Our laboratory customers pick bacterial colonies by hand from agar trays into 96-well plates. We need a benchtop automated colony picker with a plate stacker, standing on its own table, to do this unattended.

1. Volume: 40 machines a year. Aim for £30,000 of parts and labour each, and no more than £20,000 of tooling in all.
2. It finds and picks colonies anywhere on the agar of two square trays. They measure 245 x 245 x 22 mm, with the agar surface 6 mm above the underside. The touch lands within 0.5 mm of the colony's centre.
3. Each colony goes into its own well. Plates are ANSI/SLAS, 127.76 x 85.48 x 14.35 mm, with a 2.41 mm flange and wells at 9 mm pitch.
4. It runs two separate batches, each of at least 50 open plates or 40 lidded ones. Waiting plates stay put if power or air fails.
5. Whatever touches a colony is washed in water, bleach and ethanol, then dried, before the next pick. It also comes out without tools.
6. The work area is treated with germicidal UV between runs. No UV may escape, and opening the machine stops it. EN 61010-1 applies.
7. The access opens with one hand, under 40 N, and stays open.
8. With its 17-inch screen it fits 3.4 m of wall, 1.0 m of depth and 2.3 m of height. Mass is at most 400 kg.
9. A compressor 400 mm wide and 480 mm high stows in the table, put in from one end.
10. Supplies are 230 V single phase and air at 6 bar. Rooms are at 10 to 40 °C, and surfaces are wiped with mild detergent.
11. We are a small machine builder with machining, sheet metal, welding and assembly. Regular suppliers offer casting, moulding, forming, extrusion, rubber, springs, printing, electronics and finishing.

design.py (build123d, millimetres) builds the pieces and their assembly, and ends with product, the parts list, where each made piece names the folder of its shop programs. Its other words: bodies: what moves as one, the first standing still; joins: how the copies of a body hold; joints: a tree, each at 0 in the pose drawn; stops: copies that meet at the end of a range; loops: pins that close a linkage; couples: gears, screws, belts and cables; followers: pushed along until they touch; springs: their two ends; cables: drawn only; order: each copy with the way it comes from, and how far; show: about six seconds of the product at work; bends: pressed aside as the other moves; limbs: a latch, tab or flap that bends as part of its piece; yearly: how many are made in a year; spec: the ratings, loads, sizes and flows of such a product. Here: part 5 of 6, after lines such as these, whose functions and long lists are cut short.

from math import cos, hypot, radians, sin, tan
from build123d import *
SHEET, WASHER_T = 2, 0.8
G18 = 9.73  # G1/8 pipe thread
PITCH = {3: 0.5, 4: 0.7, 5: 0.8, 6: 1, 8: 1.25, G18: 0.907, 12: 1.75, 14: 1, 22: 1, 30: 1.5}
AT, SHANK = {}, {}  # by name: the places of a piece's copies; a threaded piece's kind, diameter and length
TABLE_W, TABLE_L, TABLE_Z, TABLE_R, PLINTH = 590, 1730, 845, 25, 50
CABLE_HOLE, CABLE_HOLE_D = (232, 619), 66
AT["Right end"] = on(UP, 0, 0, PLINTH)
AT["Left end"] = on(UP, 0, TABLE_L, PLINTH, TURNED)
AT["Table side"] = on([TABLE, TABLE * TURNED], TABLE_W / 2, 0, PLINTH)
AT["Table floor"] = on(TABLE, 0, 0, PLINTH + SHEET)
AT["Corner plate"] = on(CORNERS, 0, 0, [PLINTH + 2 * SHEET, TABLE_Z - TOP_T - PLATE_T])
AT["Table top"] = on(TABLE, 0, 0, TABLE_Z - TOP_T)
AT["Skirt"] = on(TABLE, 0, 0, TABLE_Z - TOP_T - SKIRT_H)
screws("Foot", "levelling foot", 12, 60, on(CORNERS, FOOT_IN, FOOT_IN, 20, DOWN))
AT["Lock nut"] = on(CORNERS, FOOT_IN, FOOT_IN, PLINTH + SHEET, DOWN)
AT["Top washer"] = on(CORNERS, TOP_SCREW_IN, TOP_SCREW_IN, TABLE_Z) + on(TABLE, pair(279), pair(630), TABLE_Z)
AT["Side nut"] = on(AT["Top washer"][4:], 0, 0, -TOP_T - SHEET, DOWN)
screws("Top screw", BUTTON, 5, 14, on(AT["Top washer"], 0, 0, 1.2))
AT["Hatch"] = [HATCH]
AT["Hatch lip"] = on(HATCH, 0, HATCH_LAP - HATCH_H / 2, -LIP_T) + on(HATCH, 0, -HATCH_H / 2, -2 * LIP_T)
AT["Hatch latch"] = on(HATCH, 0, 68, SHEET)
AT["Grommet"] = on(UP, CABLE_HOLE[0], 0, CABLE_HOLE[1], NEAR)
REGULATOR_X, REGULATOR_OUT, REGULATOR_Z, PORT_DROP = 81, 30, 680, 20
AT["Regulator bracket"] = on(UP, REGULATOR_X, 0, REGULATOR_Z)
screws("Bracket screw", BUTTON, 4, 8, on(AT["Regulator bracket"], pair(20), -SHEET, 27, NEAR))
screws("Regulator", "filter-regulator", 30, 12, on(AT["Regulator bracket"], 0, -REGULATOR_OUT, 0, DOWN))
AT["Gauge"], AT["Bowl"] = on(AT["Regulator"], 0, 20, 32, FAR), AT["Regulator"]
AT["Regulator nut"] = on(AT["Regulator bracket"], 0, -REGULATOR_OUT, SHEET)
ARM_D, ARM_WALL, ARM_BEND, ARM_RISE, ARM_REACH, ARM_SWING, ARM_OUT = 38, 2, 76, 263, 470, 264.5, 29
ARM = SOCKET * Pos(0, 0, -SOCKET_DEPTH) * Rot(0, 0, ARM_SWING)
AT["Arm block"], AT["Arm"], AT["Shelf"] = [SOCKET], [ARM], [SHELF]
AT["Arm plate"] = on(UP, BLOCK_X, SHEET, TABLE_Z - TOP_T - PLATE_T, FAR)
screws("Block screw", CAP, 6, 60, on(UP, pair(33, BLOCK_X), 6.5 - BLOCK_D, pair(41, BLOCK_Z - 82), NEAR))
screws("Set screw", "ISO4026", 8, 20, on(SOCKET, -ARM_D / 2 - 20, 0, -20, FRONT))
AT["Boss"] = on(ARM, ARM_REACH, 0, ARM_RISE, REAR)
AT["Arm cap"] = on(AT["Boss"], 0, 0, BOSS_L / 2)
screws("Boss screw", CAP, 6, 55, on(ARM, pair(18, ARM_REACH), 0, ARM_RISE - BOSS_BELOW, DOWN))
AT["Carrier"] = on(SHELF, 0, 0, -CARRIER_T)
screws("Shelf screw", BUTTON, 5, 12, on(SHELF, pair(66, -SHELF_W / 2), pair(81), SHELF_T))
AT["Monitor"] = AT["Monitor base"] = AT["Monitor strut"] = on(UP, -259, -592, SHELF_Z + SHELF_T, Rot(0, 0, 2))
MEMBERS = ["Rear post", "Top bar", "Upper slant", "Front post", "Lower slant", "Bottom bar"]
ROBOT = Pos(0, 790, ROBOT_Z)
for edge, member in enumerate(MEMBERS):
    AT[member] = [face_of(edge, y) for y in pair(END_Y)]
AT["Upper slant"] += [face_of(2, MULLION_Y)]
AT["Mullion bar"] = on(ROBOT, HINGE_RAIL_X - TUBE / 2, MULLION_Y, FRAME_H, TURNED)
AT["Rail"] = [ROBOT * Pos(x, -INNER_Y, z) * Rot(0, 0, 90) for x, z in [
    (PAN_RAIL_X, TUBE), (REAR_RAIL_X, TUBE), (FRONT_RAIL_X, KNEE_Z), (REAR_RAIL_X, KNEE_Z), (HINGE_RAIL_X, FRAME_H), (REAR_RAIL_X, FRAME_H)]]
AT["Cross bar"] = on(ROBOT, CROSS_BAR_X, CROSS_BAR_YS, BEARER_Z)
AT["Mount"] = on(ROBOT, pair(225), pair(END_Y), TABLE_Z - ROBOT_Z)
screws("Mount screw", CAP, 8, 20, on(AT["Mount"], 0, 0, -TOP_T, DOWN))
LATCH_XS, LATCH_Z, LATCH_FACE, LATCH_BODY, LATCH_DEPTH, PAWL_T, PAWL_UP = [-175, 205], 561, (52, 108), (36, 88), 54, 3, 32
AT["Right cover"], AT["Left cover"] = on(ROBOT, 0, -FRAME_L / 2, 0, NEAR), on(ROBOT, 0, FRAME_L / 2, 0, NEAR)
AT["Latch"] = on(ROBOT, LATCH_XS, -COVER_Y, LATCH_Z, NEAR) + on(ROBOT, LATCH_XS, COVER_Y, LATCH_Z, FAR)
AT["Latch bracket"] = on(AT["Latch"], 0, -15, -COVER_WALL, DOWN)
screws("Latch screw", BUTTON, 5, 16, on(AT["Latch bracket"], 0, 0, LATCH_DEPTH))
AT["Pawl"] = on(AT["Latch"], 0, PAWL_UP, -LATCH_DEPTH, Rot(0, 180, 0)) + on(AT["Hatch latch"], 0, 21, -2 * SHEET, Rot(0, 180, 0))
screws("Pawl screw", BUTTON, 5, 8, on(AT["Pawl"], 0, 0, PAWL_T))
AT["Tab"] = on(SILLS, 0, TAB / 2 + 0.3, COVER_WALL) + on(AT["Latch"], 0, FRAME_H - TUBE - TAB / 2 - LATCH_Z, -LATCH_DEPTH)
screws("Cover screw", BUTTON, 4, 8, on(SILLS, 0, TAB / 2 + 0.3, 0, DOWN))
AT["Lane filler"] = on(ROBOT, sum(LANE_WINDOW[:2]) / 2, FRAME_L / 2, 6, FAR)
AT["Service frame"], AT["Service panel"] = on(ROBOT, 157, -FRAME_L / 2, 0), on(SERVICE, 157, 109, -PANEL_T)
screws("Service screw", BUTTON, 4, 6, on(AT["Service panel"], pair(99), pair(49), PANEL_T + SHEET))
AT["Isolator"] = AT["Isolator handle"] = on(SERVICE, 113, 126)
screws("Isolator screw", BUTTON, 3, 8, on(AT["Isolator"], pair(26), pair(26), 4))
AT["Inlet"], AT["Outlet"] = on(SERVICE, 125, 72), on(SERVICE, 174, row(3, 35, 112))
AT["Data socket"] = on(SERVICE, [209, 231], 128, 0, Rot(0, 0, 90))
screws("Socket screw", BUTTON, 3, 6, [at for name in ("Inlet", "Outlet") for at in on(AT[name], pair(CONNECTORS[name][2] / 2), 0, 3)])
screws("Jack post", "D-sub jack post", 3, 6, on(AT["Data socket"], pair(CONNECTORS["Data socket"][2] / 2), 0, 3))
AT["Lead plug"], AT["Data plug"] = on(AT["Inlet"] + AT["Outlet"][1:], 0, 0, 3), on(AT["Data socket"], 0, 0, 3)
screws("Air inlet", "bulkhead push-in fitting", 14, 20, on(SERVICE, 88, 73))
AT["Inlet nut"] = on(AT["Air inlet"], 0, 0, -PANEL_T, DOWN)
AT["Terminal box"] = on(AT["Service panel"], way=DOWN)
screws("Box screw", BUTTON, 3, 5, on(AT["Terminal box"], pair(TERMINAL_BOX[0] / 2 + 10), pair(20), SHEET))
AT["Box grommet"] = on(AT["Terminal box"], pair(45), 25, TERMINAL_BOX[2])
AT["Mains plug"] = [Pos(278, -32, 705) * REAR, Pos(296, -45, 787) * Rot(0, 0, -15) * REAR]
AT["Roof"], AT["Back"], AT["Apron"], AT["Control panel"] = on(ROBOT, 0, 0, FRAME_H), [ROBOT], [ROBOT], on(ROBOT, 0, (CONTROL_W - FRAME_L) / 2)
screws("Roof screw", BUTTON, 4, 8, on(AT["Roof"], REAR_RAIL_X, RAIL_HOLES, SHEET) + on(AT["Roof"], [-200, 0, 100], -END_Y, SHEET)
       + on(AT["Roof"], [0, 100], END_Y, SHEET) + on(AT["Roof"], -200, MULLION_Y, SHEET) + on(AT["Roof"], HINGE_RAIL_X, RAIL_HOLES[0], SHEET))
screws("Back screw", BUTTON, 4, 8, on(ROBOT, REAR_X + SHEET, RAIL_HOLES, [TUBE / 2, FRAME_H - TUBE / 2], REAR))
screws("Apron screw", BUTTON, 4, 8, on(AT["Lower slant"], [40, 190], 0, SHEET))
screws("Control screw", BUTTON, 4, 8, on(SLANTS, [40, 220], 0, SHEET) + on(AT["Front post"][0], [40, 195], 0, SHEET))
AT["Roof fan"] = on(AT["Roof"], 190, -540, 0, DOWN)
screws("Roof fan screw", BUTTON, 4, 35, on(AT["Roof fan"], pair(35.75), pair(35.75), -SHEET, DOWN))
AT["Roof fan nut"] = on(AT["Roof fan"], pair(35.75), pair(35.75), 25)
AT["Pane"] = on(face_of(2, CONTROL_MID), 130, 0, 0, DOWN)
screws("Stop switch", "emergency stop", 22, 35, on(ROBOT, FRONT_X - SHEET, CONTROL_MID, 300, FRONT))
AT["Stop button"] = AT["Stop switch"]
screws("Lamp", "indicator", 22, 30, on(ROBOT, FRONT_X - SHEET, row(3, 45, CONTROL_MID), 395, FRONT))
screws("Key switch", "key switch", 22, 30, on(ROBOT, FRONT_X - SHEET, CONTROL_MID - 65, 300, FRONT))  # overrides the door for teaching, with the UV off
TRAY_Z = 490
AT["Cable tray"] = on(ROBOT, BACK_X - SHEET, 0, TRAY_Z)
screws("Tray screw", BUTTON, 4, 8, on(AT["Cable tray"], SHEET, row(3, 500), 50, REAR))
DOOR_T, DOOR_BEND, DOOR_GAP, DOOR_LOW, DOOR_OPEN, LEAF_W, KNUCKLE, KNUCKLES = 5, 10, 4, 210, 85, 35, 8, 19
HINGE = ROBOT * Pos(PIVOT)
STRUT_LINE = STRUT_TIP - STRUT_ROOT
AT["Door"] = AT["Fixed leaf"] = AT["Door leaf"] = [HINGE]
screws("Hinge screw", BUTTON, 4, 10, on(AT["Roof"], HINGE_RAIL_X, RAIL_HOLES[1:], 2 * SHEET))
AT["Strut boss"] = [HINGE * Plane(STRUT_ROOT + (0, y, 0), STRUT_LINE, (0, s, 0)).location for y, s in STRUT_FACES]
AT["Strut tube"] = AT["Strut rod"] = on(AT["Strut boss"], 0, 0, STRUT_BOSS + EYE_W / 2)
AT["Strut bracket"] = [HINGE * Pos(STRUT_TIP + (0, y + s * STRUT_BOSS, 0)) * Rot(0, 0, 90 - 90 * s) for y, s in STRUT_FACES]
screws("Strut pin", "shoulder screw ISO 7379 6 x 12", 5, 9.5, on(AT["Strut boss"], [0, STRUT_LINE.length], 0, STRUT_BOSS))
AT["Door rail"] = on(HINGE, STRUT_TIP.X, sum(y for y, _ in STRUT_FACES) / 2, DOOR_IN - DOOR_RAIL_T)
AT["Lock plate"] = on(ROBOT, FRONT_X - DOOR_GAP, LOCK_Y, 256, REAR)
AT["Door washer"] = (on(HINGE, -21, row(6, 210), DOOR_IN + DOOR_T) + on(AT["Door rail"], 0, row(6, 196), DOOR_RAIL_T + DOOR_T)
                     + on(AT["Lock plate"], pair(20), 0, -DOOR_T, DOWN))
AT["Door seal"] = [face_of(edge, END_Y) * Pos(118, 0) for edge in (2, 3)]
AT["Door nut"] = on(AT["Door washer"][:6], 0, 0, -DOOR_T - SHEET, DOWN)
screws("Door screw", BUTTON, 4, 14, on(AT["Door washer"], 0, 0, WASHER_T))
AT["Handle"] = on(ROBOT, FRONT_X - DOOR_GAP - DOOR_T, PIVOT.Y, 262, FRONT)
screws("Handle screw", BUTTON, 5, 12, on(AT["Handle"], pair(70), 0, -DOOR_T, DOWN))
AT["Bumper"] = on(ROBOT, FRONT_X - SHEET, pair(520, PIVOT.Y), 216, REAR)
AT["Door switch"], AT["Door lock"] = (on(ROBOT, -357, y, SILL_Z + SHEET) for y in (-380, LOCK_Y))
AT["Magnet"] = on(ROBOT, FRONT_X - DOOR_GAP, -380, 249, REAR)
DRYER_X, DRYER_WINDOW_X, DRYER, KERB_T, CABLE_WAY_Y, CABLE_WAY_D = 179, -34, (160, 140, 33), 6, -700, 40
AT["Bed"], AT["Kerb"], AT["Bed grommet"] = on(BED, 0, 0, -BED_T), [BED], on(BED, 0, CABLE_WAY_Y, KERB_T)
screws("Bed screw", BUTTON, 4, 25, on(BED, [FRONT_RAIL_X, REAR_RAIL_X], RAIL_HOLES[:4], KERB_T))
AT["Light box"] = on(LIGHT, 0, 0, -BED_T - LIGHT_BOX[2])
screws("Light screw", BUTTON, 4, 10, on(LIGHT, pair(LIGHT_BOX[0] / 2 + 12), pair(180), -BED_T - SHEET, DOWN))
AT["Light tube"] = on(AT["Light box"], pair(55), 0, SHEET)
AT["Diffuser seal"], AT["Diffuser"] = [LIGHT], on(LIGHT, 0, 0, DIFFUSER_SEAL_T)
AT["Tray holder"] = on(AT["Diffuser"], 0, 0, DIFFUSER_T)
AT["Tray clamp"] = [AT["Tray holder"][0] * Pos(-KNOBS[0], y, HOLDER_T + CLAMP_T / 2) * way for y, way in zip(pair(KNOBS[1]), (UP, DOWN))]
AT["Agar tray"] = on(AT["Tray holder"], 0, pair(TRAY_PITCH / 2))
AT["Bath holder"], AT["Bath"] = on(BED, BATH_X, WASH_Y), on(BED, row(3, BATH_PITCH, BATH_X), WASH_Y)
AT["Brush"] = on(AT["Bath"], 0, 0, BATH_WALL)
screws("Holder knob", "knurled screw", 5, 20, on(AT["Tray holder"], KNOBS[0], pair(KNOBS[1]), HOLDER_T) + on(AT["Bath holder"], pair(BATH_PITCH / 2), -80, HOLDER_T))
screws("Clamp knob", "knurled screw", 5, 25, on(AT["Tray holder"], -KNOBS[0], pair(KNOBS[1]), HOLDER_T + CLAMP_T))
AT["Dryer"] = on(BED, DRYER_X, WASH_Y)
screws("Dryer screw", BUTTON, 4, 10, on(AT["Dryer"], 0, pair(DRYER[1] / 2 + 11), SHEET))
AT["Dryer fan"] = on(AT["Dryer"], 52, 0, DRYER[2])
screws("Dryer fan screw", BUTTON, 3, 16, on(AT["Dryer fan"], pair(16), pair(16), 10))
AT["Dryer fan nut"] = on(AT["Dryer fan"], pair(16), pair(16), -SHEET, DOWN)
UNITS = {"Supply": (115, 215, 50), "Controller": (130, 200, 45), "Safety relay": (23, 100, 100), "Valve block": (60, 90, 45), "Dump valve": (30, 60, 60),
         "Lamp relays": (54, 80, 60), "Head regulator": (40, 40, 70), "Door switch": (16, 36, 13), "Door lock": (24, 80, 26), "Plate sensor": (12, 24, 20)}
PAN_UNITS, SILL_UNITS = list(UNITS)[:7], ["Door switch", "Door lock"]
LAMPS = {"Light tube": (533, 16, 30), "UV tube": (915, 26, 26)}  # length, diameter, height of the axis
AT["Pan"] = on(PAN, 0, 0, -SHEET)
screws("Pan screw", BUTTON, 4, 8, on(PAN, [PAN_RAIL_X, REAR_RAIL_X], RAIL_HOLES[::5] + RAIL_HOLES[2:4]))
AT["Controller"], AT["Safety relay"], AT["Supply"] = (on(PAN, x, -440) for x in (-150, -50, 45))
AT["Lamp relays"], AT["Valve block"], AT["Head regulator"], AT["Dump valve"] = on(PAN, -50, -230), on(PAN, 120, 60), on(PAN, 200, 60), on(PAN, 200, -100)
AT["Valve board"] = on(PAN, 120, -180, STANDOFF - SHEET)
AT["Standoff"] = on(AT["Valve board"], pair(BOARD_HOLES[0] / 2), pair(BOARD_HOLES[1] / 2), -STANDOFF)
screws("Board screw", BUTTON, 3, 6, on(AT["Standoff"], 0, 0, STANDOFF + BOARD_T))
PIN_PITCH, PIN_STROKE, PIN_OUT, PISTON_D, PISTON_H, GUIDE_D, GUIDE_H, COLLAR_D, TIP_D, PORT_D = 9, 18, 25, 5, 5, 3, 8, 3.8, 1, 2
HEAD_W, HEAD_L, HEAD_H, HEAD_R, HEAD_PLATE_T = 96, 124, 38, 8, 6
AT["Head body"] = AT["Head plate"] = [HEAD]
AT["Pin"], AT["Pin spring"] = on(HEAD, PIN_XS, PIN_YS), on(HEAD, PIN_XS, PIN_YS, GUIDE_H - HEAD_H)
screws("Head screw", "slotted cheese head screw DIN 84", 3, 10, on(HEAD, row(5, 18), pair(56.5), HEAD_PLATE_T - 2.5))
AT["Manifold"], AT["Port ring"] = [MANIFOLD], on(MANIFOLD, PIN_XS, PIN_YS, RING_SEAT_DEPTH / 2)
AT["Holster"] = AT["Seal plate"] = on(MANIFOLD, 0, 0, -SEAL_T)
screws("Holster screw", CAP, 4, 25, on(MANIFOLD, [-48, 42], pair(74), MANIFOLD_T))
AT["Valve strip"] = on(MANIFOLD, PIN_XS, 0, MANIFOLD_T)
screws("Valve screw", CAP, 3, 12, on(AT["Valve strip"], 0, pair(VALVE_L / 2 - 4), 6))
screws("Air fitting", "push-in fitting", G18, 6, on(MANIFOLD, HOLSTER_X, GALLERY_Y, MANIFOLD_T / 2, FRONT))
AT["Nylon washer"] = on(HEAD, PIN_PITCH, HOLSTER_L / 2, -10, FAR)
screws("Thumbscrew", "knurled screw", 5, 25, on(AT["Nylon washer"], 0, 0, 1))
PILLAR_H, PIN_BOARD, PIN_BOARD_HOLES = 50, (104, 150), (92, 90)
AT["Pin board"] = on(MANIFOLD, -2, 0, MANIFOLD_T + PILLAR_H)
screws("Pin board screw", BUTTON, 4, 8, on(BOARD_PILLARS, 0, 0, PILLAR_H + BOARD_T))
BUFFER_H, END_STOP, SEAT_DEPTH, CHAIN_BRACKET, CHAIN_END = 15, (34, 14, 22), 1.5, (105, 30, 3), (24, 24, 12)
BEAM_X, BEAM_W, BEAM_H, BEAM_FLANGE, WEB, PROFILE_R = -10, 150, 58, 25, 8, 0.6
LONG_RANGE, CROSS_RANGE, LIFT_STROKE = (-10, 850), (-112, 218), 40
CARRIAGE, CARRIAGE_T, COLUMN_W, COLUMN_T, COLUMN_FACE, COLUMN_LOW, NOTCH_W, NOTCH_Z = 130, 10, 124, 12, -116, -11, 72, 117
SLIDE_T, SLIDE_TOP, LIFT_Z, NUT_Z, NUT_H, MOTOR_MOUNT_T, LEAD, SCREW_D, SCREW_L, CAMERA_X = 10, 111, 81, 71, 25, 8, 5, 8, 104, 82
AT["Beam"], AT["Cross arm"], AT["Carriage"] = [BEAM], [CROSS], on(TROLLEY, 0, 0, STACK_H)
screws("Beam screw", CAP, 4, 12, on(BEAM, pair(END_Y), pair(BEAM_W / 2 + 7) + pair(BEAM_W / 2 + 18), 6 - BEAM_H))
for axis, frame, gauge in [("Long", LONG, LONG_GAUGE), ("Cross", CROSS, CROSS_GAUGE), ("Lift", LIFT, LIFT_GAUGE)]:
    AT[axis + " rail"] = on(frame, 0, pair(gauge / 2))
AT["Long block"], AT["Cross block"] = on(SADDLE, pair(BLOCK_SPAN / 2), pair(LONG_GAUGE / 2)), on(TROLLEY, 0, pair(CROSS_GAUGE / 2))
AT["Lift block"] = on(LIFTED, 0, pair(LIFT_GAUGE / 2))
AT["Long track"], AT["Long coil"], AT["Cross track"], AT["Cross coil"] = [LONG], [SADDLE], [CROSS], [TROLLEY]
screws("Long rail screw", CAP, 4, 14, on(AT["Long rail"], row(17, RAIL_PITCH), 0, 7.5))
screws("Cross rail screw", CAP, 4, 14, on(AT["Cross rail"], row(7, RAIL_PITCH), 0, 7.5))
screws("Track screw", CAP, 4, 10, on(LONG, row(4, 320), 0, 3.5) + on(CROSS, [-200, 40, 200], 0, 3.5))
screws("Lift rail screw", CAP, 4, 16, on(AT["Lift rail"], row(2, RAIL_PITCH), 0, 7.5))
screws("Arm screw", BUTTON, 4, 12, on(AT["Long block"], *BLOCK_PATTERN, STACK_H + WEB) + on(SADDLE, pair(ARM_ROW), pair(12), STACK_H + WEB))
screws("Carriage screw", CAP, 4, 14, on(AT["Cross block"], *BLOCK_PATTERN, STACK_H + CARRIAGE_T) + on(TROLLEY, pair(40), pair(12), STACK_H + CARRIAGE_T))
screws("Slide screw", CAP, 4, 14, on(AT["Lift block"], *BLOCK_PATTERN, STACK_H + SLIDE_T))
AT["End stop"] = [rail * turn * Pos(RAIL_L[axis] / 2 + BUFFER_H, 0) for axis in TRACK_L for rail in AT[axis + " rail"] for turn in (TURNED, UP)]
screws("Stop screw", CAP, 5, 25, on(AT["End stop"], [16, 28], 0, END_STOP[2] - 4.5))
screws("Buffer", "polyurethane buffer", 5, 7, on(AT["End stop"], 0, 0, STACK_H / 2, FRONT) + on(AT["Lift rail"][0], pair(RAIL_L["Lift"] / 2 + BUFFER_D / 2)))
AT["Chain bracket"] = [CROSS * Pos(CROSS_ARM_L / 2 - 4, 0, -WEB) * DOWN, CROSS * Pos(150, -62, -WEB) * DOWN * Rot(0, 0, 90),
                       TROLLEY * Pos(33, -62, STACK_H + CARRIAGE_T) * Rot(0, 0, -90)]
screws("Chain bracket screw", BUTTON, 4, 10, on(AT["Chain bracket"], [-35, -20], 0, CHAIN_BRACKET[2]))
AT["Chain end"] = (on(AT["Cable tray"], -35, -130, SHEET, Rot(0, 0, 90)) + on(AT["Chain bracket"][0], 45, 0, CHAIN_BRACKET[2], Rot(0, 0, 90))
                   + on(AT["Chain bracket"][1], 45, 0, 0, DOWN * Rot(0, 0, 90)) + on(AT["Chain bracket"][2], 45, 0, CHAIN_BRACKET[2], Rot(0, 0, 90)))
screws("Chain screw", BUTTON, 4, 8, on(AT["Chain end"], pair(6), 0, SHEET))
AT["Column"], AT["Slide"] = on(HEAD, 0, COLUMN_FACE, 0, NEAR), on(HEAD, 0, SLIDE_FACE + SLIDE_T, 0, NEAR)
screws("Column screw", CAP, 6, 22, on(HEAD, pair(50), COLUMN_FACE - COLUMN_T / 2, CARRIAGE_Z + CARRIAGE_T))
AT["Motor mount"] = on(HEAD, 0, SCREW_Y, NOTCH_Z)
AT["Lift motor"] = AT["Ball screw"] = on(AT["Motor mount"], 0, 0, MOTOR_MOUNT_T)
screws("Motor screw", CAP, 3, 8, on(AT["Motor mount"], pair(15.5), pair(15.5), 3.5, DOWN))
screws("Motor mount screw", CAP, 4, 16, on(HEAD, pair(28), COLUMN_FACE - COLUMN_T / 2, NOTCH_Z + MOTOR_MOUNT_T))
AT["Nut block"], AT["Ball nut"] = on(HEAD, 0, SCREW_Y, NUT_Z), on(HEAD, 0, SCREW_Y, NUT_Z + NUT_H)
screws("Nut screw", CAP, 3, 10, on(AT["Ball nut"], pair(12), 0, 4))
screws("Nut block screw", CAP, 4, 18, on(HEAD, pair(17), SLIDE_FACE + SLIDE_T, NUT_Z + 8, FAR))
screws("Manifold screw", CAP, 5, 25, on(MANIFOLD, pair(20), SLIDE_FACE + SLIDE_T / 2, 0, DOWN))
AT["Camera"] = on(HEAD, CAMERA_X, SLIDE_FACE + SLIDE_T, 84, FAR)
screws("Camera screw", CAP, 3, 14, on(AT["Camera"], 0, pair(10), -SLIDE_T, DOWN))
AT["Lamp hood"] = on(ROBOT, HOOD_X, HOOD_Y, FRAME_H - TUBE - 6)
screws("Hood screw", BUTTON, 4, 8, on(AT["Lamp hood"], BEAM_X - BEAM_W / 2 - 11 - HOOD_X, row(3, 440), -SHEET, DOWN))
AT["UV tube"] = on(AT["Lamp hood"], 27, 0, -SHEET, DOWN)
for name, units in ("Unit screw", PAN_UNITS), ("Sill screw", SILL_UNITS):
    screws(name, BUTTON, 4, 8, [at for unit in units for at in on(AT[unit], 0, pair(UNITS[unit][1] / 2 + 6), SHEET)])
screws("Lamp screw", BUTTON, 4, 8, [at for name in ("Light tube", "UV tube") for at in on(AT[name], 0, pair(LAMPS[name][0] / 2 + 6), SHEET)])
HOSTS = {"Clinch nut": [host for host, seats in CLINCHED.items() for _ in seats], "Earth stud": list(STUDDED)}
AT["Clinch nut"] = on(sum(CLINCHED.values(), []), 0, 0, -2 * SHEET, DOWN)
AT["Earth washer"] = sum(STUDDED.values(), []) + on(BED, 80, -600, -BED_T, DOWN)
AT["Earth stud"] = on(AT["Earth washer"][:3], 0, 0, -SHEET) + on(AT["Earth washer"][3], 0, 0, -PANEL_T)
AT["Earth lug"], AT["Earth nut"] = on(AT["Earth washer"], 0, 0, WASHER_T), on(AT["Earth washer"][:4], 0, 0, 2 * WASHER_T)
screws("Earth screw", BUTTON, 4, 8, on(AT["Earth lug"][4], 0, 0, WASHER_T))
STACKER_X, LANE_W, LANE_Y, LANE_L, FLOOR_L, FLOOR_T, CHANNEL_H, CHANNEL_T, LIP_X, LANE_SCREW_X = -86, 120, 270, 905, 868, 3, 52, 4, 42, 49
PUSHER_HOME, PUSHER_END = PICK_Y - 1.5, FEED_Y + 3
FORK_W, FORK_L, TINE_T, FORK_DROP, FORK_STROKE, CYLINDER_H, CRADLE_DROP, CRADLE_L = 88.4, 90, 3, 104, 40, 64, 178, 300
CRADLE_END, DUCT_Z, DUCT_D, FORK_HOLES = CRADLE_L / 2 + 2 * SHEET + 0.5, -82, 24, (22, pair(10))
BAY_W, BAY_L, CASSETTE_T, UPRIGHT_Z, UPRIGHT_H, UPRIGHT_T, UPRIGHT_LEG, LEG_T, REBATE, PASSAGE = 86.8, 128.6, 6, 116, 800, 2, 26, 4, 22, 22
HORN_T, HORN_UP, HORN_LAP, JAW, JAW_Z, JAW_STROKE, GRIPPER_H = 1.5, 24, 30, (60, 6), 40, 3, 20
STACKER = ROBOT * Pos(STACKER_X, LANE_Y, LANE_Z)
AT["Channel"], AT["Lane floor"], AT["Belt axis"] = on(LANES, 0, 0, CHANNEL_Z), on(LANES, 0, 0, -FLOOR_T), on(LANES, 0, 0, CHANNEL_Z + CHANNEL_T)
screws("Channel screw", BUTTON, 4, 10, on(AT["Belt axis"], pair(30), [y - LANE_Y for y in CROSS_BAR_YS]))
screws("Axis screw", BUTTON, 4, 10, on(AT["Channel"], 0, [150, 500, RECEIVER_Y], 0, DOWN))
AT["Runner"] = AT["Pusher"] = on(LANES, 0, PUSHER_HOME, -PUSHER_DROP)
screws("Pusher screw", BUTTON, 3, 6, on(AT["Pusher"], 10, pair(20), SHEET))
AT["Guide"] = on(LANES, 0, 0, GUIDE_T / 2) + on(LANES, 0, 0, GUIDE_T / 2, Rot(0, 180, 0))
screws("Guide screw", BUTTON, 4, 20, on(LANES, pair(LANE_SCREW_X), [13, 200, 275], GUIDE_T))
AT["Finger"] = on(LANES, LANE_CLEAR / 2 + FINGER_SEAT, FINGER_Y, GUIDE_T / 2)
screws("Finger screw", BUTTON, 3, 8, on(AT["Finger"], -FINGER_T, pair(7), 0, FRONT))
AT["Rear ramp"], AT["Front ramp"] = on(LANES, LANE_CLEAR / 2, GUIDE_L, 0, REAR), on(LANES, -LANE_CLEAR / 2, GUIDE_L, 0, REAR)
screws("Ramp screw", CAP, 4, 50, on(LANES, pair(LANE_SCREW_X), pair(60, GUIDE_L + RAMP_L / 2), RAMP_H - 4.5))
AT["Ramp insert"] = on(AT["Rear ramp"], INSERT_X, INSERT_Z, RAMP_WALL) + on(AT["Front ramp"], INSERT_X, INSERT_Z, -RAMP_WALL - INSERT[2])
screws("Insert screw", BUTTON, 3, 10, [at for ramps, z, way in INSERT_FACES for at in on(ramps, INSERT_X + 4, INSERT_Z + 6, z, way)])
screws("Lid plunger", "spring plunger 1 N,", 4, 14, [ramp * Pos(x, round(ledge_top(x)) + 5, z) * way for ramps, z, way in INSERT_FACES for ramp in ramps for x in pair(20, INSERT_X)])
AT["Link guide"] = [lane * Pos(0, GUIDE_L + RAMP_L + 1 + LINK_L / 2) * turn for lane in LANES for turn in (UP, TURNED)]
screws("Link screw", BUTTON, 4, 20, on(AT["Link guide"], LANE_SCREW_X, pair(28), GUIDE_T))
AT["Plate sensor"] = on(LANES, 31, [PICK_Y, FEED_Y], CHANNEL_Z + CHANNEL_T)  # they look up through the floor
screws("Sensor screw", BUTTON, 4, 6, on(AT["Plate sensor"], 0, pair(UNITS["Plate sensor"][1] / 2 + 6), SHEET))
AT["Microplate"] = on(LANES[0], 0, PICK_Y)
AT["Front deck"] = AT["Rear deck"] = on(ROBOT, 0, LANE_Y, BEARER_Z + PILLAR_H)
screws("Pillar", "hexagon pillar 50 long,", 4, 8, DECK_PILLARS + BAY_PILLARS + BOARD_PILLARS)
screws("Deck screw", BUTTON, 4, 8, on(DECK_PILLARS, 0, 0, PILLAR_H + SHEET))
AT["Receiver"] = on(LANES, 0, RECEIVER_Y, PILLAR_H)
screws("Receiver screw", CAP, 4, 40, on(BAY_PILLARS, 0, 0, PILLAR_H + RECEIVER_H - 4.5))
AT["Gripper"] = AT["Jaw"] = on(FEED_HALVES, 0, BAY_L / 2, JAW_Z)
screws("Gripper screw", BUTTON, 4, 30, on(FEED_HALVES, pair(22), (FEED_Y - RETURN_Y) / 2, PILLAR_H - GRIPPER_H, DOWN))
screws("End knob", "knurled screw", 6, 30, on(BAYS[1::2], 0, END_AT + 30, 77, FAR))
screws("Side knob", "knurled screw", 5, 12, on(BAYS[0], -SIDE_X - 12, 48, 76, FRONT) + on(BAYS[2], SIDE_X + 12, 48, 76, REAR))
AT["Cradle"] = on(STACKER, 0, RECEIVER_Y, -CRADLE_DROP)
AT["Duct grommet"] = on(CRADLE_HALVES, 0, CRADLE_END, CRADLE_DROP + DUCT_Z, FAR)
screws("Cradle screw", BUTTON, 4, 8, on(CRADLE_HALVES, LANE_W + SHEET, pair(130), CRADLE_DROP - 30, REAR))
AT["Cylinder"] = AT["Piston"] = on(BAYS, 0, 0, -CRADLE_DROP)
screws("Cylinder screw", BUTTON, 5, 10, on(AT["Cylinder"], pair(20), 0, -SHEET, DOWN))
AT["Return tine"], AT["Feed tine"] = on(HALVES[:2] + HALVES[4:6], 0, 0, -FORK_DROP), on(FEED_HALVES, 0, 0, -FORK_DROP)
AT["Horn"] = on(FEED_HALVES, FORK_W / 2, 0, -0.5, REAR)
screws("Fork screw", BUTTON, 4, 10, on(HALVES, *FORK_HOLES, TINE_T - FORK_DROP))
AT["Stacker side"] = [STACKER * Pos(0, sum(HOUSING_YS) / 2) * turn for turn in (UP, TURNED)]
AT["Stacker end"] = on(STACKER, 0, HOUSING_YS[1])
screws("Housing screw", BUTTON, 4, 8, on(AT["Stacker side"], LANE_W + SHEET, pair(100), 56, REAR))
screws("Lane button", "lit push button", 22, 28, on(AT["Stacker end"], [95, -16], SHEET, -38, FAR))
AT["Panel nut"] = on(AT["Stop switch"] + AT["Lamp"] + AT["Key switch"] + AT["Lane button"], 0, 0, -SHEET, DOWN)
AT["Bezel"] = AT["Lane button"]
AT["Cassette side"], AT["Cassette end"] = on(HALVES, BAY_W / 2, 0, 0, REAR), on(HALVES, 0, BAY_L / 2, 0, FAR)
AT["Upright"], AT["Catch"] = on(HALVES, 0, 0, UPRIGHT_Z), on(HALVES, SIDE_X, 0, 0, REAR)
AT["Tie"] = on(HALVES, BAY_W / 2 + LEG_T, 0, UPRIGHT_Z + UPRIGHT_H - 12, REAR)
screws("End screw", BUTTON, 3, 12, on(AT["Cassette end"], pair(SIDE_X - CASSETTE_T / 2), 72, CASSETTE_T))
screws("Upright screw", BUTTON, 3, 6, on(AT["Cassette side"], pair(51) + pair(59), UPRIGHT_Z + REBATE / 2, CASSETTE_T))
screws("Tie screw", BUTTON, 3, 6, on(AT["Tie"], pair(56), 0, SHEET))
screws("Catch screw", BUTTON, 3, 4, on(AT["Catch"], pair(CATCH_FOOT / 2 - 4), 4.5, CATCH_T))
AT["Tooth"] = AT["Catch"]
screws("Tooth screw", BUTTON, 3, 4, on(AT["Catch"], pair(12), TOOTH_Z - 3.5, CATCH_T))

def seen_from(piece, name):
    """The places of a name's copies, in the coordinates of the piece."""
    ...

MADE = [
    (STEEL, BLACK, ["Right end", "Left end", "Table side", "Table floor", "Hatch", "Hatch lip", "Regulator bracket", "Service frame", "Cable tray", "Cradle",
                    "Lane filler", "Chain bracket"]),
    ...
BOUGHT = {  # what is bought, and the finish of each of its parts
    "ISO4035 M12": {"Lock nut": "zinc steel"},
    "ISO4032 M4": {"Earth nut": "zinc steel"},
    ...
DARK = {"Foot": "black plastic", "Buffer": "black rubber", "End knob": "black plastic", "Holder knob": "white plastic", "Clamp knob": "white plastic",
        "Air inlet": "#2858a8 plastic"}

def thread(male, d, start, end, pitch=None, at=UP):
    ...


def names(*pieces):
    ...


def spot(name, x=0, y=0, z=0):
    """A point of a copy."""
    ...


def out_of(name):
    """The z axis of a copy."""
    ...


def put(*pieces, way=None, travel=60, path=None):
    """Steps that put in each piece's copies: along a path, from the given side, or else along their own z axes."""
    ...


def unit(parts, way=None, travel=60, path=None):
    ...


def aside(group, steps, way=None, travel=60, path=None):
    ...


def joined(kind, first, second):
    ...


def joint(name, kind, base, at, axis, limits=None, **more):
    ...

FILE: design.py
pieces = {name: {"folder": name.lower().replace(" ", "_"), "material": material, "finish": finish} for material, finish, group in MADE for name in group}
pieces |= {name: {"bought": what, "finish": finish} for what, parts in BOUGHT.items() for name, finish in parts.items()}
for name, (kind, d, length) in SHANK.items():
    if kind.startswith("ISO"):
        pieces[name] = {"bought": f"{kind} M{d}x{length}", "finish": "stainless steel"}
    else:
        pieces.setdefault(name, {"bought": f"{kind} {'G1/8' if d == G18 else f'M{d}'} x {length}", "finish": DARK.get(name, "stainless steel")})
        pieces[name]["threads"] = [thread(True, d, 0, -length)]
pieces["Foot"]["threads"] = [thread(True, 12, -8, -60)]
pieces["Pillar"]["threads"] += [thread(False, 4, PILLAR_H, PILLAR_H - 12)]
pieces["Regulator nut"]["threads"], pieces["Panel nut"]["threads"], pieces["Inlet nut"]["threads"] = [thread(False, 30, 0, 6)], [thread(False, 22, 0, 6)], [thread(False, 14, 0, 4)]
pieces["Ball screw"]["threads"], pieces["Ball nut"]["threads"] = [thread(True, SCREW_D, -4, -SCREW_L, LEAD)], [thread(False, SCREW_D, 4, -22, LEAD)]
pieces["Regulator"]["threads"] += [thread(True, 30, 46, 54), thread(False, G18, 0, -6, at=seen_from("Regulator", "Gauge")[0])]
pieces["Bowl"]["threads"], pieces["Gauge"]["threads"] = [thread(False, 30, 46, 54)], [thread(True, G18, 0, -6)]
TAPPED = [  # bought piece, its screws, which of them, and the thickness that they clamp to it
    ("Latch", "Pawl screw", (0, 1), PAWL_T), ("Latch", "Latch screw", (0, 1), SHEET), ("Hatch latch", "Pawl screw", (4, 5), PAWL_T),
    ("Lock plate", "Door screw", (12, 14), DOOR_T + WASHER_T), ("Handle", "Handle screw", (0, 2), DOOR_T),
    ("Long block", "Arm screw", (0, 4), WEB), ("Long coil", "Arm screw", (16, 20), WEB), ("Cross block", "Carriage screw", (0, 4), CARRIAGE_T),
    ("Cross coil", "Carriage screw", (8, 12), CARRIAGE_T), ("Lift block", "Slide screw", (0, 4), SLIDE_T), ("Lift motor", "Motor screw", (0, 4), MOTOR_MOUNT_T - 3.5),
    ("Camera", "Camera screw", (0, 2), SLIDE_T), ("Belt axis", "Axis screw", (0, 3), CHANNEL_T), ("Runner", "Pusher screw", (0, 2), SHEET),
    ("Cylinder", "Cylinder screw", (0, 2), SHEET), ("Piston", "Fork screw", (0, 4), TINE_T)]
for name, screw, which, grip in TAPPED:
    _, d, length = SHANK[screw]
    pieces[name].setdefault("threads", []).extend(thread(False, d, -grip, -length - 1, at=at) for at in seen_from(name, screw)[slice(*which)])
pieces["Catch"]["flexible"] = pieces["Finger"]["flexible"] = pieces["Agar tray"]["prop"] = pieces["Microplate"]["prop"] = True
pieces["Port ring"]["material"] = "silicone"

X, Y, Z, MX, MY, MZ = (1, 0, 0), (0, 1, 0), (0, 0, 1), (-1, 0, 0), (0, -1, 0), (0, 0, -1)
CASSETTE_PIECES = ["Cassette side", "Cassette end", "End screw", "Upright", "Upright screw", "Tie", "Tie screw", "Tooth", "Catch", "Tooth screw", "Catch screw"]


def share(piece, index, of):
    """The copies of a piece that belong to one of several like groups."""
    each = len(AT[piece]) // of
    return names(piece)[index * each:(index + 1) * each]

def cassette(bay):
    return [copy for piece in CASSETTE_PIECES for copy in share(piece, bay, 4)]


def pressed_into(host):
    """Steps that press a sheet's nuts and earth stud in, and fit the stud's lug."""
    nuts, studs = ([copy for copy, its in zip(names(name), hosts) if its == host] for name, hosts in HOSTS.items())
    return put(*nuts) + [step for stud in studs for step in unit([stud], [-v for v in out_of(stud)]) + put(
        *[stud.replace("stud", part) for part in ("washer", "lug", "nut")], travel=15)]


def past(blocks, shift, *screws):
    """Steps that put in rail screws while the guide blocks are slid aside."""
    return [{**step, "aside": {block: shift for block in names(blocks)}} for step in put(*screws)]


def every_other(axis, shift):
    """Steps that put in half of an axis's rail screws, and the rest with the blocks slid aside."""
    rails = [share(axis + " rail screw", i, 2) for i in range(2)]
    return put(*rails[0][1::2], *rails[1][1::2]) + past(axis + " block", shift, *rails[0][::2], *rails[1][::2])


def within(steps, members):
    return [{**step, "put": mine} for step in steps if (mine := [copy for copy in step["put"] if copy in members])]


THUMBSCREW_OUT = 32 * 360
FORKS = [fork for lane in range(2) for fork in (share("Return tine", lane, 2), share("Feed tine", lane, 2) + share("Horn", lane, 2))]
bodies = {
    "frame": [],
    "long": names("Cross arm", "Long block", "Long coil", "Arm screw", "Cross rail", "Cross rail screw", "Cross track") + names("Track screw")[4:] + names("Buffer")[4:8]
    + share("End stop", 1, 2) + share("Stop screw", 1, 2) + names("Chain bracket")[:2] + names("Chain bracket screw")[:4] + names("Chain end")[1:3] + names("Chain screw")[2:6],
    "cross": names("Carriage", "Cross block", "Cross coil", "Carriage screw", "Column", "Column screw", "Lift rail", "Lift rail screw", "Motor mount",
                   "Motor mount screw", "Lift motor", "Motor screw") + names("Buffer")[8:]
    + ["Chain bracket-3", "Chain end-4", *share("Chain bracket screw", 2, 3), *share("Chain screw", 3, 4)],
    "spindle": names("Ball screw"),
    "lift": names("Slide", "Lift block", "Slide screw", "Nut block", "Nut block screw", "Ball nut", "Nut screw", "Camera", "Camera screw", "Manifold", "Manifold screw",
                  "Holster", "Holster screw", "Port ring", "Seal plate", "Valve strip", "Valve screw", "Air fitting", "Pin board", "Pin board screw") + names("Pillar")[20:],
    "head": names("Head body", "Head plate", "Head screw", "Pin spring") + names("Pin")[1:],
    "pin": ["Pin-1"],
    "thumbscrew": names("Thumbscrew", "Nylon washer"),
    "door": names("Door", "Door leaf", "Door screw", "Door washer", "Door nut", "Door rail", "Strut bracket", "Handle", "Handle screw", "Magnet", "Lock plate")
    + names("Strut pin")[1::2],
    **{f"strut {i}": [f"Strut tube-{i}"] for i in (1, 2)},
    **{f"strut rod {i}": [f"Strut rod-{i}"] for i in (1, 2)},
    "isolator": names("Isolator handle"),
    "stop": names("Stop button"),
    **{f"pusher {i + 1}": [f"Pusher-{i + 1}", f"Runner-{i + 1}", *share("Pusher screw", i, 2)] for i in range(2)},
    **{f"fork {i + 1}": [*fork, f"Piston-{i + 1}", *share("Fork screw", i, 4)] for i, fork in enumerate(FORKS)},
    **{f"jaw {i}": [f"Jaw-{i}"] for i in (1, 2, 3, 4)},
    "plate": names("Microplate"),
    "knob": ["End knob-1"],
    "cassette": cassette(1),
}

joints = [
    joint("long", "slide", "frame", spot("Long coil-1"), Y, LONG_RANGE),
    joint("cross", "slide", "long", spot("Cross coil-1"), X, CROSS_RANGE),
    joint("spindle", "hinge", "cross", spot("Ball screw-1"), Z, [0, 360 * LIFT_STROKE / LEAD], holds_by=["Lift motor-1", "Ball screw-1"]),
    joint("lift", "slide", "cross", spot("Lift block-1"), Z, [-LIFT_STROKE, 0]),
    joint("thumbscrew", "screw", "head", spot("Thumbscrew-1"), Y, [0, THUMBSCREW_OUT], pitch=PITCH[5], comes_out=True),
    joint("head", "slide", "lift", spot("Head body-1"), X, [0, HEAD_W + 10], comes_out=True, after={"thumbscrew": THUMBSCREW_OUT}),
    joint("pin", "slide", "head", spot("Pin-1"), MZ, [0, PIN_STROKE]),
    joint("door", "hinge", "frame", HINGE.position, Y, [0, DOOR_OPEN], holds_by=["Strut tube-1", "Strut rod-1"]),
    *[joint(f"strut {i}", "hinge", "frame", spot(f"Strut tube-{i}"), Y) for i in (1, 2)],
    *[joint(f"strut rod {i}", "slide", f"strut {i}", spot(f"Strut tube-{i}"), STRUT_LINE.normalized()) for i in (1, 2)],
    joint("isolator", "hinge", "frame", spot("Isolator-1"), Y, [0, 90], holds_by=["Isolator-1", "Isolator handle-1"]),
    joint("stop", "slide", "frame", spot("Stop button-1"), X, [0, 5], holds_by=["Stop switch-1", "Stop button-1"]),
    *[joint(f"pusher {i}", "slide", "frame", spot(f"Runner-{i}"), Y, [0, PUSHER_END - PUSHER_HOME]) for i in (1, 2)],
    *[joint(f"fork {i}", "slide", "frame", spot(f"Piston-{i}", z=CYLINDER_H), Z, [0, FORK_STROKE], holds_by=[f"Cylinder-{i}", f"Piston-{i}"]) for i in (1, 2, 3, 4)],
    *[joint(f"jaw {i}", "slide", "frame", spot(f"Jaw-{i}", y=CASSETTE_T + 3), MY if i % 2 else Y, [0, JAW_STROKE]) for i in (1, 2, 3, 4)],
    joint("plate", "slide", "pusher 1", spot("Microplate-1"), Z, [0, FORK_STROKE], comes_out=True, holds_by="hand", after={"door": DOOR_OPEN}),  # lies loose between the pusher's posts
    joint("knob", "screw", "frame", spot("End knob-1"), Y, [0, 720], pitch=PITCH[6]),
    joint("cassette", "slide", "frame", spot("Cassette side-3"), Z, [0, 100], loose=True, after={"knob": 720}),
]

stops = [
    *[{"joint": name, "at": at, "between": pieces_met} for name, limits, met in [
        ("long", LONG_RANGE, [["Long block-1", "Buffer-1"], ["Long block-3", "Buffer-2"]]),
        ("cross", CROSS_RANGE, [["Cross block-1", "Buffer-5"], ["Cross block-1", "Buffer-6"]]),
        ("lift", (-LIFT_STROKE, 0), [["Lift block-1", "Buffer-9"], ["Lift block-1", "Buffer-10"]]),
        ("pin", (0, PIN_STROKE), [["Pin-1", "Head plate-1"], ["Pin-1", "Head body-1"]]),
        ("door", (0, DOOR_OPEN), [["Door-1", "Bumper-1"], ["Strut rod-1", "Strut tube-1"]]),
        *[(f"pusher {i}", (0, PUSHER_END - PUSHER_HOME), 2 * [[f"Runner-{i}", f"Belt axis-{i}"]]) for i in (1, 2)],
        *[(f"jaw {i}", (0, JAW_STROKE), 2 * [[f"Jaw-{i}", f"Gripper-{i}"]]) for i in (1, 2, 3, 4)],
        *[(f"fork {i}", (0, FORK_STROKE), 2 * [[f"Piston-{i}", f"Cylinder-{i}"]]) for i in (1, 2, 3, 4)]] for at, pieces_met in zip(limits, met)],
    {"joint": "head", "at": 0, "between": ["Head body-1", "Holster-1"]},
    {"joint": "plate", "at": 0, "between": ["Microplate-1", "Lane floor-1"]},
]

joins = [  # tubes are MIG welded, sheet is stitch welded, and the hatch's lips and the horns are spot welded
    *[[end, side, "weld"] for end in names("Right end", "Left end") for side in names("Table side", "Table floor")],
    *joined("weld", names("Corner plate"), 4 * ["Right end-1"] + 4 * ["Left end-1"]),
    ["Arm plate-1", "Right end-1", "weld"], ["Arm plate-1", "Corner plate-2", "weld"],
    ["Skirt-1", "Table top-1", "weld"], ["Hatch lip-1", "Hatch-1", "weld"], ["Hatch lip-2", "Hatch lip-1", "weld"],
    *[[f"{a}-{i}", f"{b}-{i}", "weld"] for a, b in zip(MEMBERS, MEMBERS[1:] + MEMBERS[:1]) for i in (1, 2)],
    *[[rail, f"{member}-{i}", "weld"] for rail, member in zip(names("Rail"), ["Bottom bar", "Rear post", "Lower slant", "Rear post", "Top bar", "Top bar"]) for i in (1, 2)],
    *[[bar, rail, "weld"] for bar in names("Cross bar") for rail in ("Rail-3", "Rail-4")],
    ["Mullion bar-1", "Rail-5", "weld"], ["Mullion bar-1", "Upper slant-3", "weld"], ["Service frame-1", "Bottom bar-1", "weld"],
    *joined("weld", names("Strut boss"), ["Upper slant-3", "Upper slant-2"]),
    *joined("weld", names("Mount"), 2 * names("Bottom bar")),
    *joined("weld", names("Tab"), [bar for bar in names("Bottom bar", "Top bar") for _ in range(2)]),
    *joined("weld", names("Stacker side"), ["Stacker end-1"]), ["Lane filler-1", "Bottom bar-2", "weld"],
    *joined("weld", names("Strut bracket"), ["Door rail-1"]), *joined("weld", names("Horn"), names("Feed tine")),
    *[[copy, f"{host}-1", "press"] for name, hosts in HOSTS.items() for copy, host in zip(names(name), hosts)],
    *joined("press", names("Standoff"), ["Pan-1"]), *joined("press", names("Side nut"), 2 * ["Table side-2"] + 2 * ["Table side-1"]),
    ["Arm cap-1", "Arm-1", "press"],  # held by its soft ribs
    *joined("press", names("Lead plug", "Data plug"), ["Inlet-1", "Outlet-2", "Outlet-3", *names("Data socket")]),  # held by their contacts' springs
    *joined("glue", names("Bumper"), ["Apron-1"]),
    ["Pane-1", "Control panel-1", "glue"], ["Magnet-1", "Door-1", "glue"], ["Kerb-1", "Bed-1", "glue"],
    *joined("glue", names("Door seal"), ["Upper slant-2", "Front post-2"]),
    *joined("snap", names("Grommet", "Bed grommet", "Duct grommet", "Box grommet"), ["Right end-1", "Kerb-1", *2 * ["Cradle-1"], *2 * ["Terminal box-1"]]),
    ["Monitor base-1", "Shelf-1", "rests"], *joined("rests", names("Agar tray"), ["Diffuser-1"]),
    *joined("rests", names("Bath"), ["Bed-1"]), *joined("rests", names("Brush"), names("Bath")),
]

FROM_BEHIND = [(0, 0, 48), (700, 0, 0)]  # struts, baths, ware and head go in with the door open
order = [
    *put("Table floor"), *put("Table side-1", way=X), *put("Table side-2", way=MX), *put("Side nut"),
    *aside("right end", put("Right end") + pressed_into("Right end"), MY, 80), *put("Left end", way=Y, travel=80),
    *put(*names("Corner plate")[::2], travel=800), *put("Arm plate"), *put(*names("Corner plate")[1::2]), *put("Lock nut", "Foot", travel=80),
    *put("Arm block", way=MY), *put("Block screw", travel=70), *put("Grommet"),
    *aside("hatch", put("Hatch") + put(*names("Hatch lip"), way=Y), path=[(0, 0, 12), (0, -40, 0)]), *put("Hatch latch", "Pawl-5", "Pawl screw-5"),
    *put("Regulator bracket", way=MY), *put("Bracket screw", "Regulator", "Gauge", "Bowl", "Regulator nut"),
    *aside("top", put("Table top") + put("Skirt", way=MZ), Z), *put("Top washer", "Top screw"),
    *aside("frame", [
        *put(*[f"{member}-{i}" for i in (1, 2) for member in MEMBERS]), *put(*names("Rail"), travel=40), *put("Cross bar", way=MZ, travel=40),
        *put("Mullion bar", "Upper slant-3", "Strut boss"), *put("Mount", way=MZ), *put("Tab-1", "Tab-2", "Service frame", way=MY), *put("Tab-3", "Tab-4", "Lane filler", way=Y),
        *put(*names("Tab")[4:], way=MZ)], Z),
    *put("Mount screw"),
    *aside("electrics", [*put("Pan"), *put("Standoff", way=MZ), *pressed_into("Pan"), *put("Valve board", "Board screw"),
                         *put(*PAN_UNITS, "Unit screw", travel=120)], path=[(0, 0, 8), (600, 0, 0)]),
    *put("Pan screw", path=[(0, 0, 125), (700, 0, 0)]),
    *aside("service panel", put("Service panel") + pressed_into("Service panel") + put("Air inlet", "Inlet nut", "Terminal box", "Box screw", "Box grommet"),
                              path=[(0, 20, 0), (0, 0, 200)]), *put("Service screw"),
    *unit(names("Isolator", "Isolator handle"), MY), *put("Isolator screw", "Inlet", "Outlet", "Data socket", "Socket screw", "Jack post"),
    *aside("bed", [
        *put("Bed"), *aside("light", put("Light box") + pressed_into("Light box") + put("Light tube", *names("Lamp screw")[:4], travel=100), MZ),
        *put("Light screw", "Earth washer-5", "Earth lug-5", "Earth screw", "Diffuser seal", "Diffuser", "Tray holder", "Bath holder", "Holder knob"),
        *put("Tray clamp", way=Z), *put("Clamp knob"),
        *aside("dryer", put("Dryer", "Dryer fan", "Dryer fan screw", "Dryer fan nut"), Z),
        *put("Dryer screw")], path=[(0, 0, 105), (700, 0, 0)]),
    *aside("kerb", put("Kerb", "Bed grommet"), path=[(0, 0, 60), (0, 80, 0), (720, 0, 0)]), *put("Bed screw"),
    *aside("gantry", [
        *put("Beam"), *unit(names("Long rail", "Long block"), MZ), *every_other("Long", [0, 66, 0]),
        *unit(names("Long track", "Long coil"), MZ), *put(*names("Track screw")[:4], "Cross arm", "Arm screw"),
        *unit(names("Cross rail", "Cross block"), MZ), *every_other("Cross", [50, 0, 0]),
        *unit(names("Cross track", "Cross coil"), MZ), *put(*names("Track screw")[4:]),
        *[step for i in range(8) for step in aside(f"end stop {i + 1}", put(f"End stop-{i + 1}", f"Buffer-{i + 1}"), MZ)], *put("Stop screw"),
        *aside("column", put("Column") + put("Carriage", way=Z) + put("Column screw"), MZ), *put("Carriage screw", travel=30),
        *unit(names("Lift rail", "Lift block"), Y), *put(*names("Lift rail screw")[::2]),
        *past("Lift block", [0, 0, -LIFT_STROKE], *names("Lift rail screw")[1::2]), *put("Buffer-9", "Buffer-10"),
        *aside("drive", [*put("Motor mount"), *unit(names("Lift motor", "Ball screw"), Z, 130), *put("Motor screw"),
                         *aside("nut", put("Nut block", "Ball nut", "Nut screw"), MZ, 70)], Y, 80),
        *put("Motor mount screw", travel=30),
        *aside("slide", [*put("Manifold", "Slide", way=Z), *put("Manifold screw"), *put("Port ring", "Seal plate", "Holster", way=MZ), *put(
            "Holster screw", *names("Valve strip"), "Valve screw", "Air fitting", "Camera", "Camera screw")], Y, 80),
        *put("Slide screw", "Nut block screw", *names("Pillar")[20:], "Pin board", "Pin board screw", travel=30)], path=[(0, 0, -5), (0, -1500, 0)]),
    *put("Beam screw"), *put("Chain bracket", "Chain bracket screw", *names("Chain end")[1:], *names("Chain screw")[2:], travel=20),
    *aside("hood", put("Lamp hood") + pressed_into("Lamp hood"), MZ), *put("Hood screw", "UV tube", "Lamp screw-5", "Lamp screw-6"),
    *[step for i in range(2) for step in aside(f"lane {i + 1}", [
        *put(f"Channel-{i + 1}"), *unit([f"Belt axis-{i + 1}", f"Runner-{i + 1}"], Y, 900),
        *put(*share("Axis screw", i, 2), f"Pusher-{i + 1}", *share("Pusher screw", i, 2), *share("Plate sensor", i, 2), *share("Sensor screw", i, 2))], Z)],
    *put("Channel screw", *names("Lane floor")), *aside("front guide", put("Guide-1", "Finger-1", *share("Finger screw", 0, 2)), Z),
    *aside("rear guide", put("Guide-2", "Finger-2", *share("Finger screw", 1, 2)), Z), *put("Guide-3", "Guide-4", *names("Link guide"), way=Z),
    *[step for i, ramp in enumerate(names("Rear ramp", "Front ramp")) for step in aside(
        f"ramp {i + 1}", put(ramp) + put(f"Ramp insert-{i + 1}", way=X if i < 2 else MX) + put(f"Insert screw-{i + 1}", *share("Lid plunger", i, 4)), Z)],
    *put("Guide screw", "Link screw", "Ramp screw", *names("Pillar")[:8], "Front deck", "Rear deck", "Deck screw"),
    *aside("right cover", put("Right cover", *[c for piece in ("Latch", "Latch bracket", "Latch screw") for c in share(piece, 0, 2)]), MY, 80),
    *aside("lifts", [*put("Cradle", "Duct grommet"), *[step for i in (1, 2, 3, 4) for step in unit([f"Cylinder-{i}", f"Piston-{i}"], Z, 180)],
                     *[step for i in (1, 2, 3, 4) for step in aside(f"feed tine {i}", put(f"Feed tine-{i}", f"Horn-{i}"), Z)],
                     *put("Cylinder screw", "Return tine", "Fork screw")], path=[(0, 0, -85), (-400, 0, 0)]),
    *put("Cradle screw", *names("Pillar")[8:20]),
    *[step for i in range(2) for step in aside(f"receiver {i + 1}", [
        *put(f"Receiver-{i + 1}"), *[step for parts in zip(share("Gripper", i, 2), share("Jaw", i, 2)) for step in unit(list(parts), MZ)], *put(*share("Gripper screw", i, 2))], Z)],
    *put("Receiver screw"),
    *aside("housing", [*put("Stacker end", way=Y), *put("Stacker side-1", way=X), *put("Stacker side-2", way=MX),
                       *[step for i in (1, 2) for step in unit([f"Lane button-{i}", f"Bezel-{i}"], Y)], *put("Panel nut-6", "Panel nut-7")], Y, 480),
    *put("Housing screw"),
    *[step for bay in range(4) for step in aside(f"cassette {bay + 1}", within(put(*CASSETTE_PIECES), cassette(bay)), Z, 100)],
    *put("End knob", "Side knob"),
    *aside("left cover", put("Left cover", *[c for piece in ("Latch", "Latch bracket", "Latch screw") for c in share(piece, 1, 2)]), path=[(0, 28, 0), (0, 0, 1200)]),
    *put("Cover screw", travel=20), *put(*names("Pawl")[:4], *names("Pawl screw")[:4]),
    *aside("apron", put("Apron") + pressed_into("Apron"), MX), *put("Apron screw", *SILL_UNITS, "Sill screw", *names("Door seal")), *put("Bumper", way=MX),
    *aside("controls", [*put("Control panel", way=MX), *put("Pane"), *unit(names("Stop switch", "Stop button"), MX), *put("Lamp", "Key switch", *names("Panel nut")[:5])], MX, 80),
    *put("Control screw"), *aside("roof", put("Roof", "Roof fan", "Roof fan screw", "Roof fan nut"), Z), *put("Roof screw"),
    *aside("door", [*put("Door", "Handle", "Handle screw", "Magnet", "Lock plate"), *aside("door rail", put("Door rail") + put("Strut bracket", way=MZ), MZ),
                    *unit(names("Fixed leaf", "Door leaf"), MZ),
                    *put("Door washer", "Door screw", "Door nut")], (-1, 0, 1), 150),
    *put("Hinge screw"),
    *[step for i, way in enumerate((1, -1)) for parts in ([f"Strut tube-{i + 1}", f"Strut rod-{i + 1}"], share("Strut pin", i, 2))
      for step in unit(parts, path=[(0, 30 * way, 0), (-20, 0, -40), (0, 120 * way, 0), (0, 0, -180), (700, 0, 0)])],
    *[step for i in (1, 2, 3) for step in aside(f"bath {i}", put(f"Bath-{i}", f"Brush-{i}"), path=FROM_BEHIND)], *put("Agar tray", "Microplate", path=FROM_BEHIND),
    *aside("head", put("Head body", "Pin spring", "Pin", "Head plate", "Head screw"), X, 500), *put("Nylon washer", "Thumbscrew"),
    *aside("back", put("Cable tray") + pressed_into("Cable tray") + put("Chain end-1", *share("Chain screw", 0, 4)) + put("Back", way=X) + put("Tray screw"), X, 80), *put("Back screw"),
    *put("Arm", travel=120), *put("Set screw"), *put("Boss", "Arm cap", travel=90), *put("Carrier", "Boss screw", "Shelf", "Shelf screw", travel=70),
    *unit(names("Monitor", "Monitor base", "Monitor strut"), Z), *put("Lead plug", "Data plug"), *put("Mains plug", way=MY),
]


def cable(d, finish, *points):
    """A cable through points of the frame, or through (body, point)."""
    points = [(p[0], Vector(p[1])) if len(p) == 2 else ("frame", Vector(p)) for p in map(tuple, points)]
    spots = [p for _, p in points]
    ways = [(b - a).normalized() for a, b in zip(spots[:1] + spots, spots[1:] + spots[-1:])]
    return {"d": d, "finish": finish, "through": [[body, p, way] for (body, p), way in zip(points, ways)]}


def inside(*points, of=ROBOT):
    return [(of * Pos(p)).position for p in points]


def terminal(name, x=0, side=-1):
    """On the end face of an electric unit."""
    _, length, h = UNITS[name]
    return [spot(f"{name}-1", x, side * length / 2, h / 2), spot(f"{name}-1", x, side * (length / 2 + 20), h / 2)]


def behind(name, depth):
    return [spot(name, z=-depth), spot(name, z=-depth - 20)]


def lead(name):
    return [spot(name, z=46), spot(name, z=58)]


def hank(x, y, z, r, turns):
    return [(x + (r - 0.6 * k) * sin(radians(60 * k)), y - k, z + (r - 0.6 * k) * cos(radians(60 * k))) for k in range(6 * turns + 1)]


def into_table(dx):
    x, z = CABLE_HOLE
    return [(206 + dx, -16, 860), (210 + dx, -20, 700), (x + dx - 8, -12, z), (x + dx - 8, 20, z - 12), (x + dx - 8, 90, z - 120), (x + dx - 8, 110, PLINTH + 2 * SHEET)]


def lamp_end(name, side=-1):
    length, d, _ = LAMPS[name.rsplit("-", 1)[0]]
    return [spot(name, 0, side * (length / 2 + 25), d), spot(name, 0, side * length / 2, d)]


def lug(number):
    return [spot(f"Earth lug-{number}", 0, -18, 2.25), spot(f"Earth lug-{number}", 0, -35, 6)]


RUBBER, AIR, EARTH = "black rubber", "#2f6fb0 plastic", "#8fb830 plastic"
THROUGH_BED = inside((0, -630, 130), *[(0, CABLE_WAY_Y, z) for z in (170, 215, 250)], (0, -660, 280))
UP_BEHIND = THROUGH_BED + inside((240, -645, 300), (295, -635, 470), (303, -600, TRAY_Z + 9))
CHAIN_ENDS = [(body, spot(end, z=CHAIN_END[2] / 2 + 1)) for body, end in zip(("frame", "long", "long", "cross"), names("Chain end"))]
LONG_CHAIN = [CHAIN_ENDS[0], *[("long", p) for p in inside((276, -570, TRAY_Z + 9), (275, -610, TRAY_Z + 50), (272, -575, TRAY_Z + 90))], CHAIN_ENDS[1]]
CROSS_CHAIN = [CHAIN_ENDS[2], *[("long", CHAIN_ENDS[2][1] + (x, 0, z)) for x, z in [(30, 0), (52, -22), (30, -45)]], CHAIN_ENDS[3]]
LOOP = UP_BEHIND + inside((303, -500, TRAY_Z + 9), (303, -110, TRAY_Z + 9), (280, -90, TRAY_Z + 9)) + LONG_CHAIN
TO_HEAD = [*LOOP, ("long", CHAIN_ENDS[2][1] + (40, -30, 25)), ("long", CHAIN_ENDS[2][1] + (-30, 0, 5)), *CROSS_CHAIN]
MAINS_OUT, DATA_OUT = ([spot(grommet, z=z) for z in (-10, 0, 20)] for grommet in names("Box grommet"))
FROM_RELAYS = terminal("Lamp relays", 15) + inside((-25, -380, 70), (-25, -560, 90))
TO_HOOD = THROUGH_BED + inside((-130, -645, 450), (-130, -635, 600))
TO_FRONT = THROUGH_BED + inside((-300, -600, 270))
TO_STACKER = inside((STACKER_X, 260, 90), (STACKER_X, 560, 115), (STACKER_X, 660, 132)) + inside((0, 460, DUCT_Z - 5), (0, 500, DUCT_Z), (0, 550, DUCT_Z), of=STACKER)
PAST_LIFTS = TO_STACKER + inside((0, 820, DUCT_Z), (0, 870, DUCT_Z), of=STACKER)
ROUND_THE_LANE = [(90, 512, -78), (122, 518, -68), (129, 522, -45), (129, 530, -15), (127, 545, 10), (117, 575, 18), (117, 600, 40), (117, 640, 45)]
cables = [  # those that go into the table lead to the compressor, computer and wall, which are left out
    cable(6, AIR, spot("Air inlet-1", z=14), spot("Air inlet-1", z=35), (150, -25, 850), (166, -30, 740), (148, -40, 597), (59, -40, 529), (-12, -40, 593),
          spot("Regulator-1", -55, 0, PORT_DROP + 4), spot("Regulator-1", -33, 0, PORT_DROP)),
    cable(6, AIR, spot("Regulator-1", 33, 0, PORT_DROP), spot("Regulator-1", 55, 0, PORT_DROP + 2), (200, -25, 620), *into_table(-6)[3:]),
    cable(7, RUBBER, *lead("Lead plug-1"), *hank(208, -20, 848, 88, 3), (275, -30, 860), (268, -16, 790), spot("Mains plug-1", 0, 50, 11), spot("Mains plug-1", 0, 24, 11)),

    cable(7, RUBBER, *inside((-14, 30, 76), (-16, 30, 50), (-19, 50, 27), (-26, 85, 16), (-20, 125, 6), (-15, 160, 4), of=AT["Monitor"][0]),
          *inside((340, -24, ARM_RISE + 4), (300, -24, ARM_RISE), (ARM_BEND, -24, ARM_RISE), (15, -22, ARM_RISE - 25), (-20, -14, ARM_RISE - ARM_BEND), of=ARM),
          (-205, 30, 854), (-170, 50, 850), (60, 50, 850), (130, 30, 856), (170, -30, 905), *hank(205, -56, 855, 70, 2), (270, -60, 880),
          spot("Mains plug-2", 0, 50, 11), spot("Mains plug-2", 0, 24, 11)),
    cable(7, RUBBER, *lead("Lead plug-2"), *into_table(0)),
    cable(7, RUBBER, *lead("Lead plug-3"), *into_table(-14)),
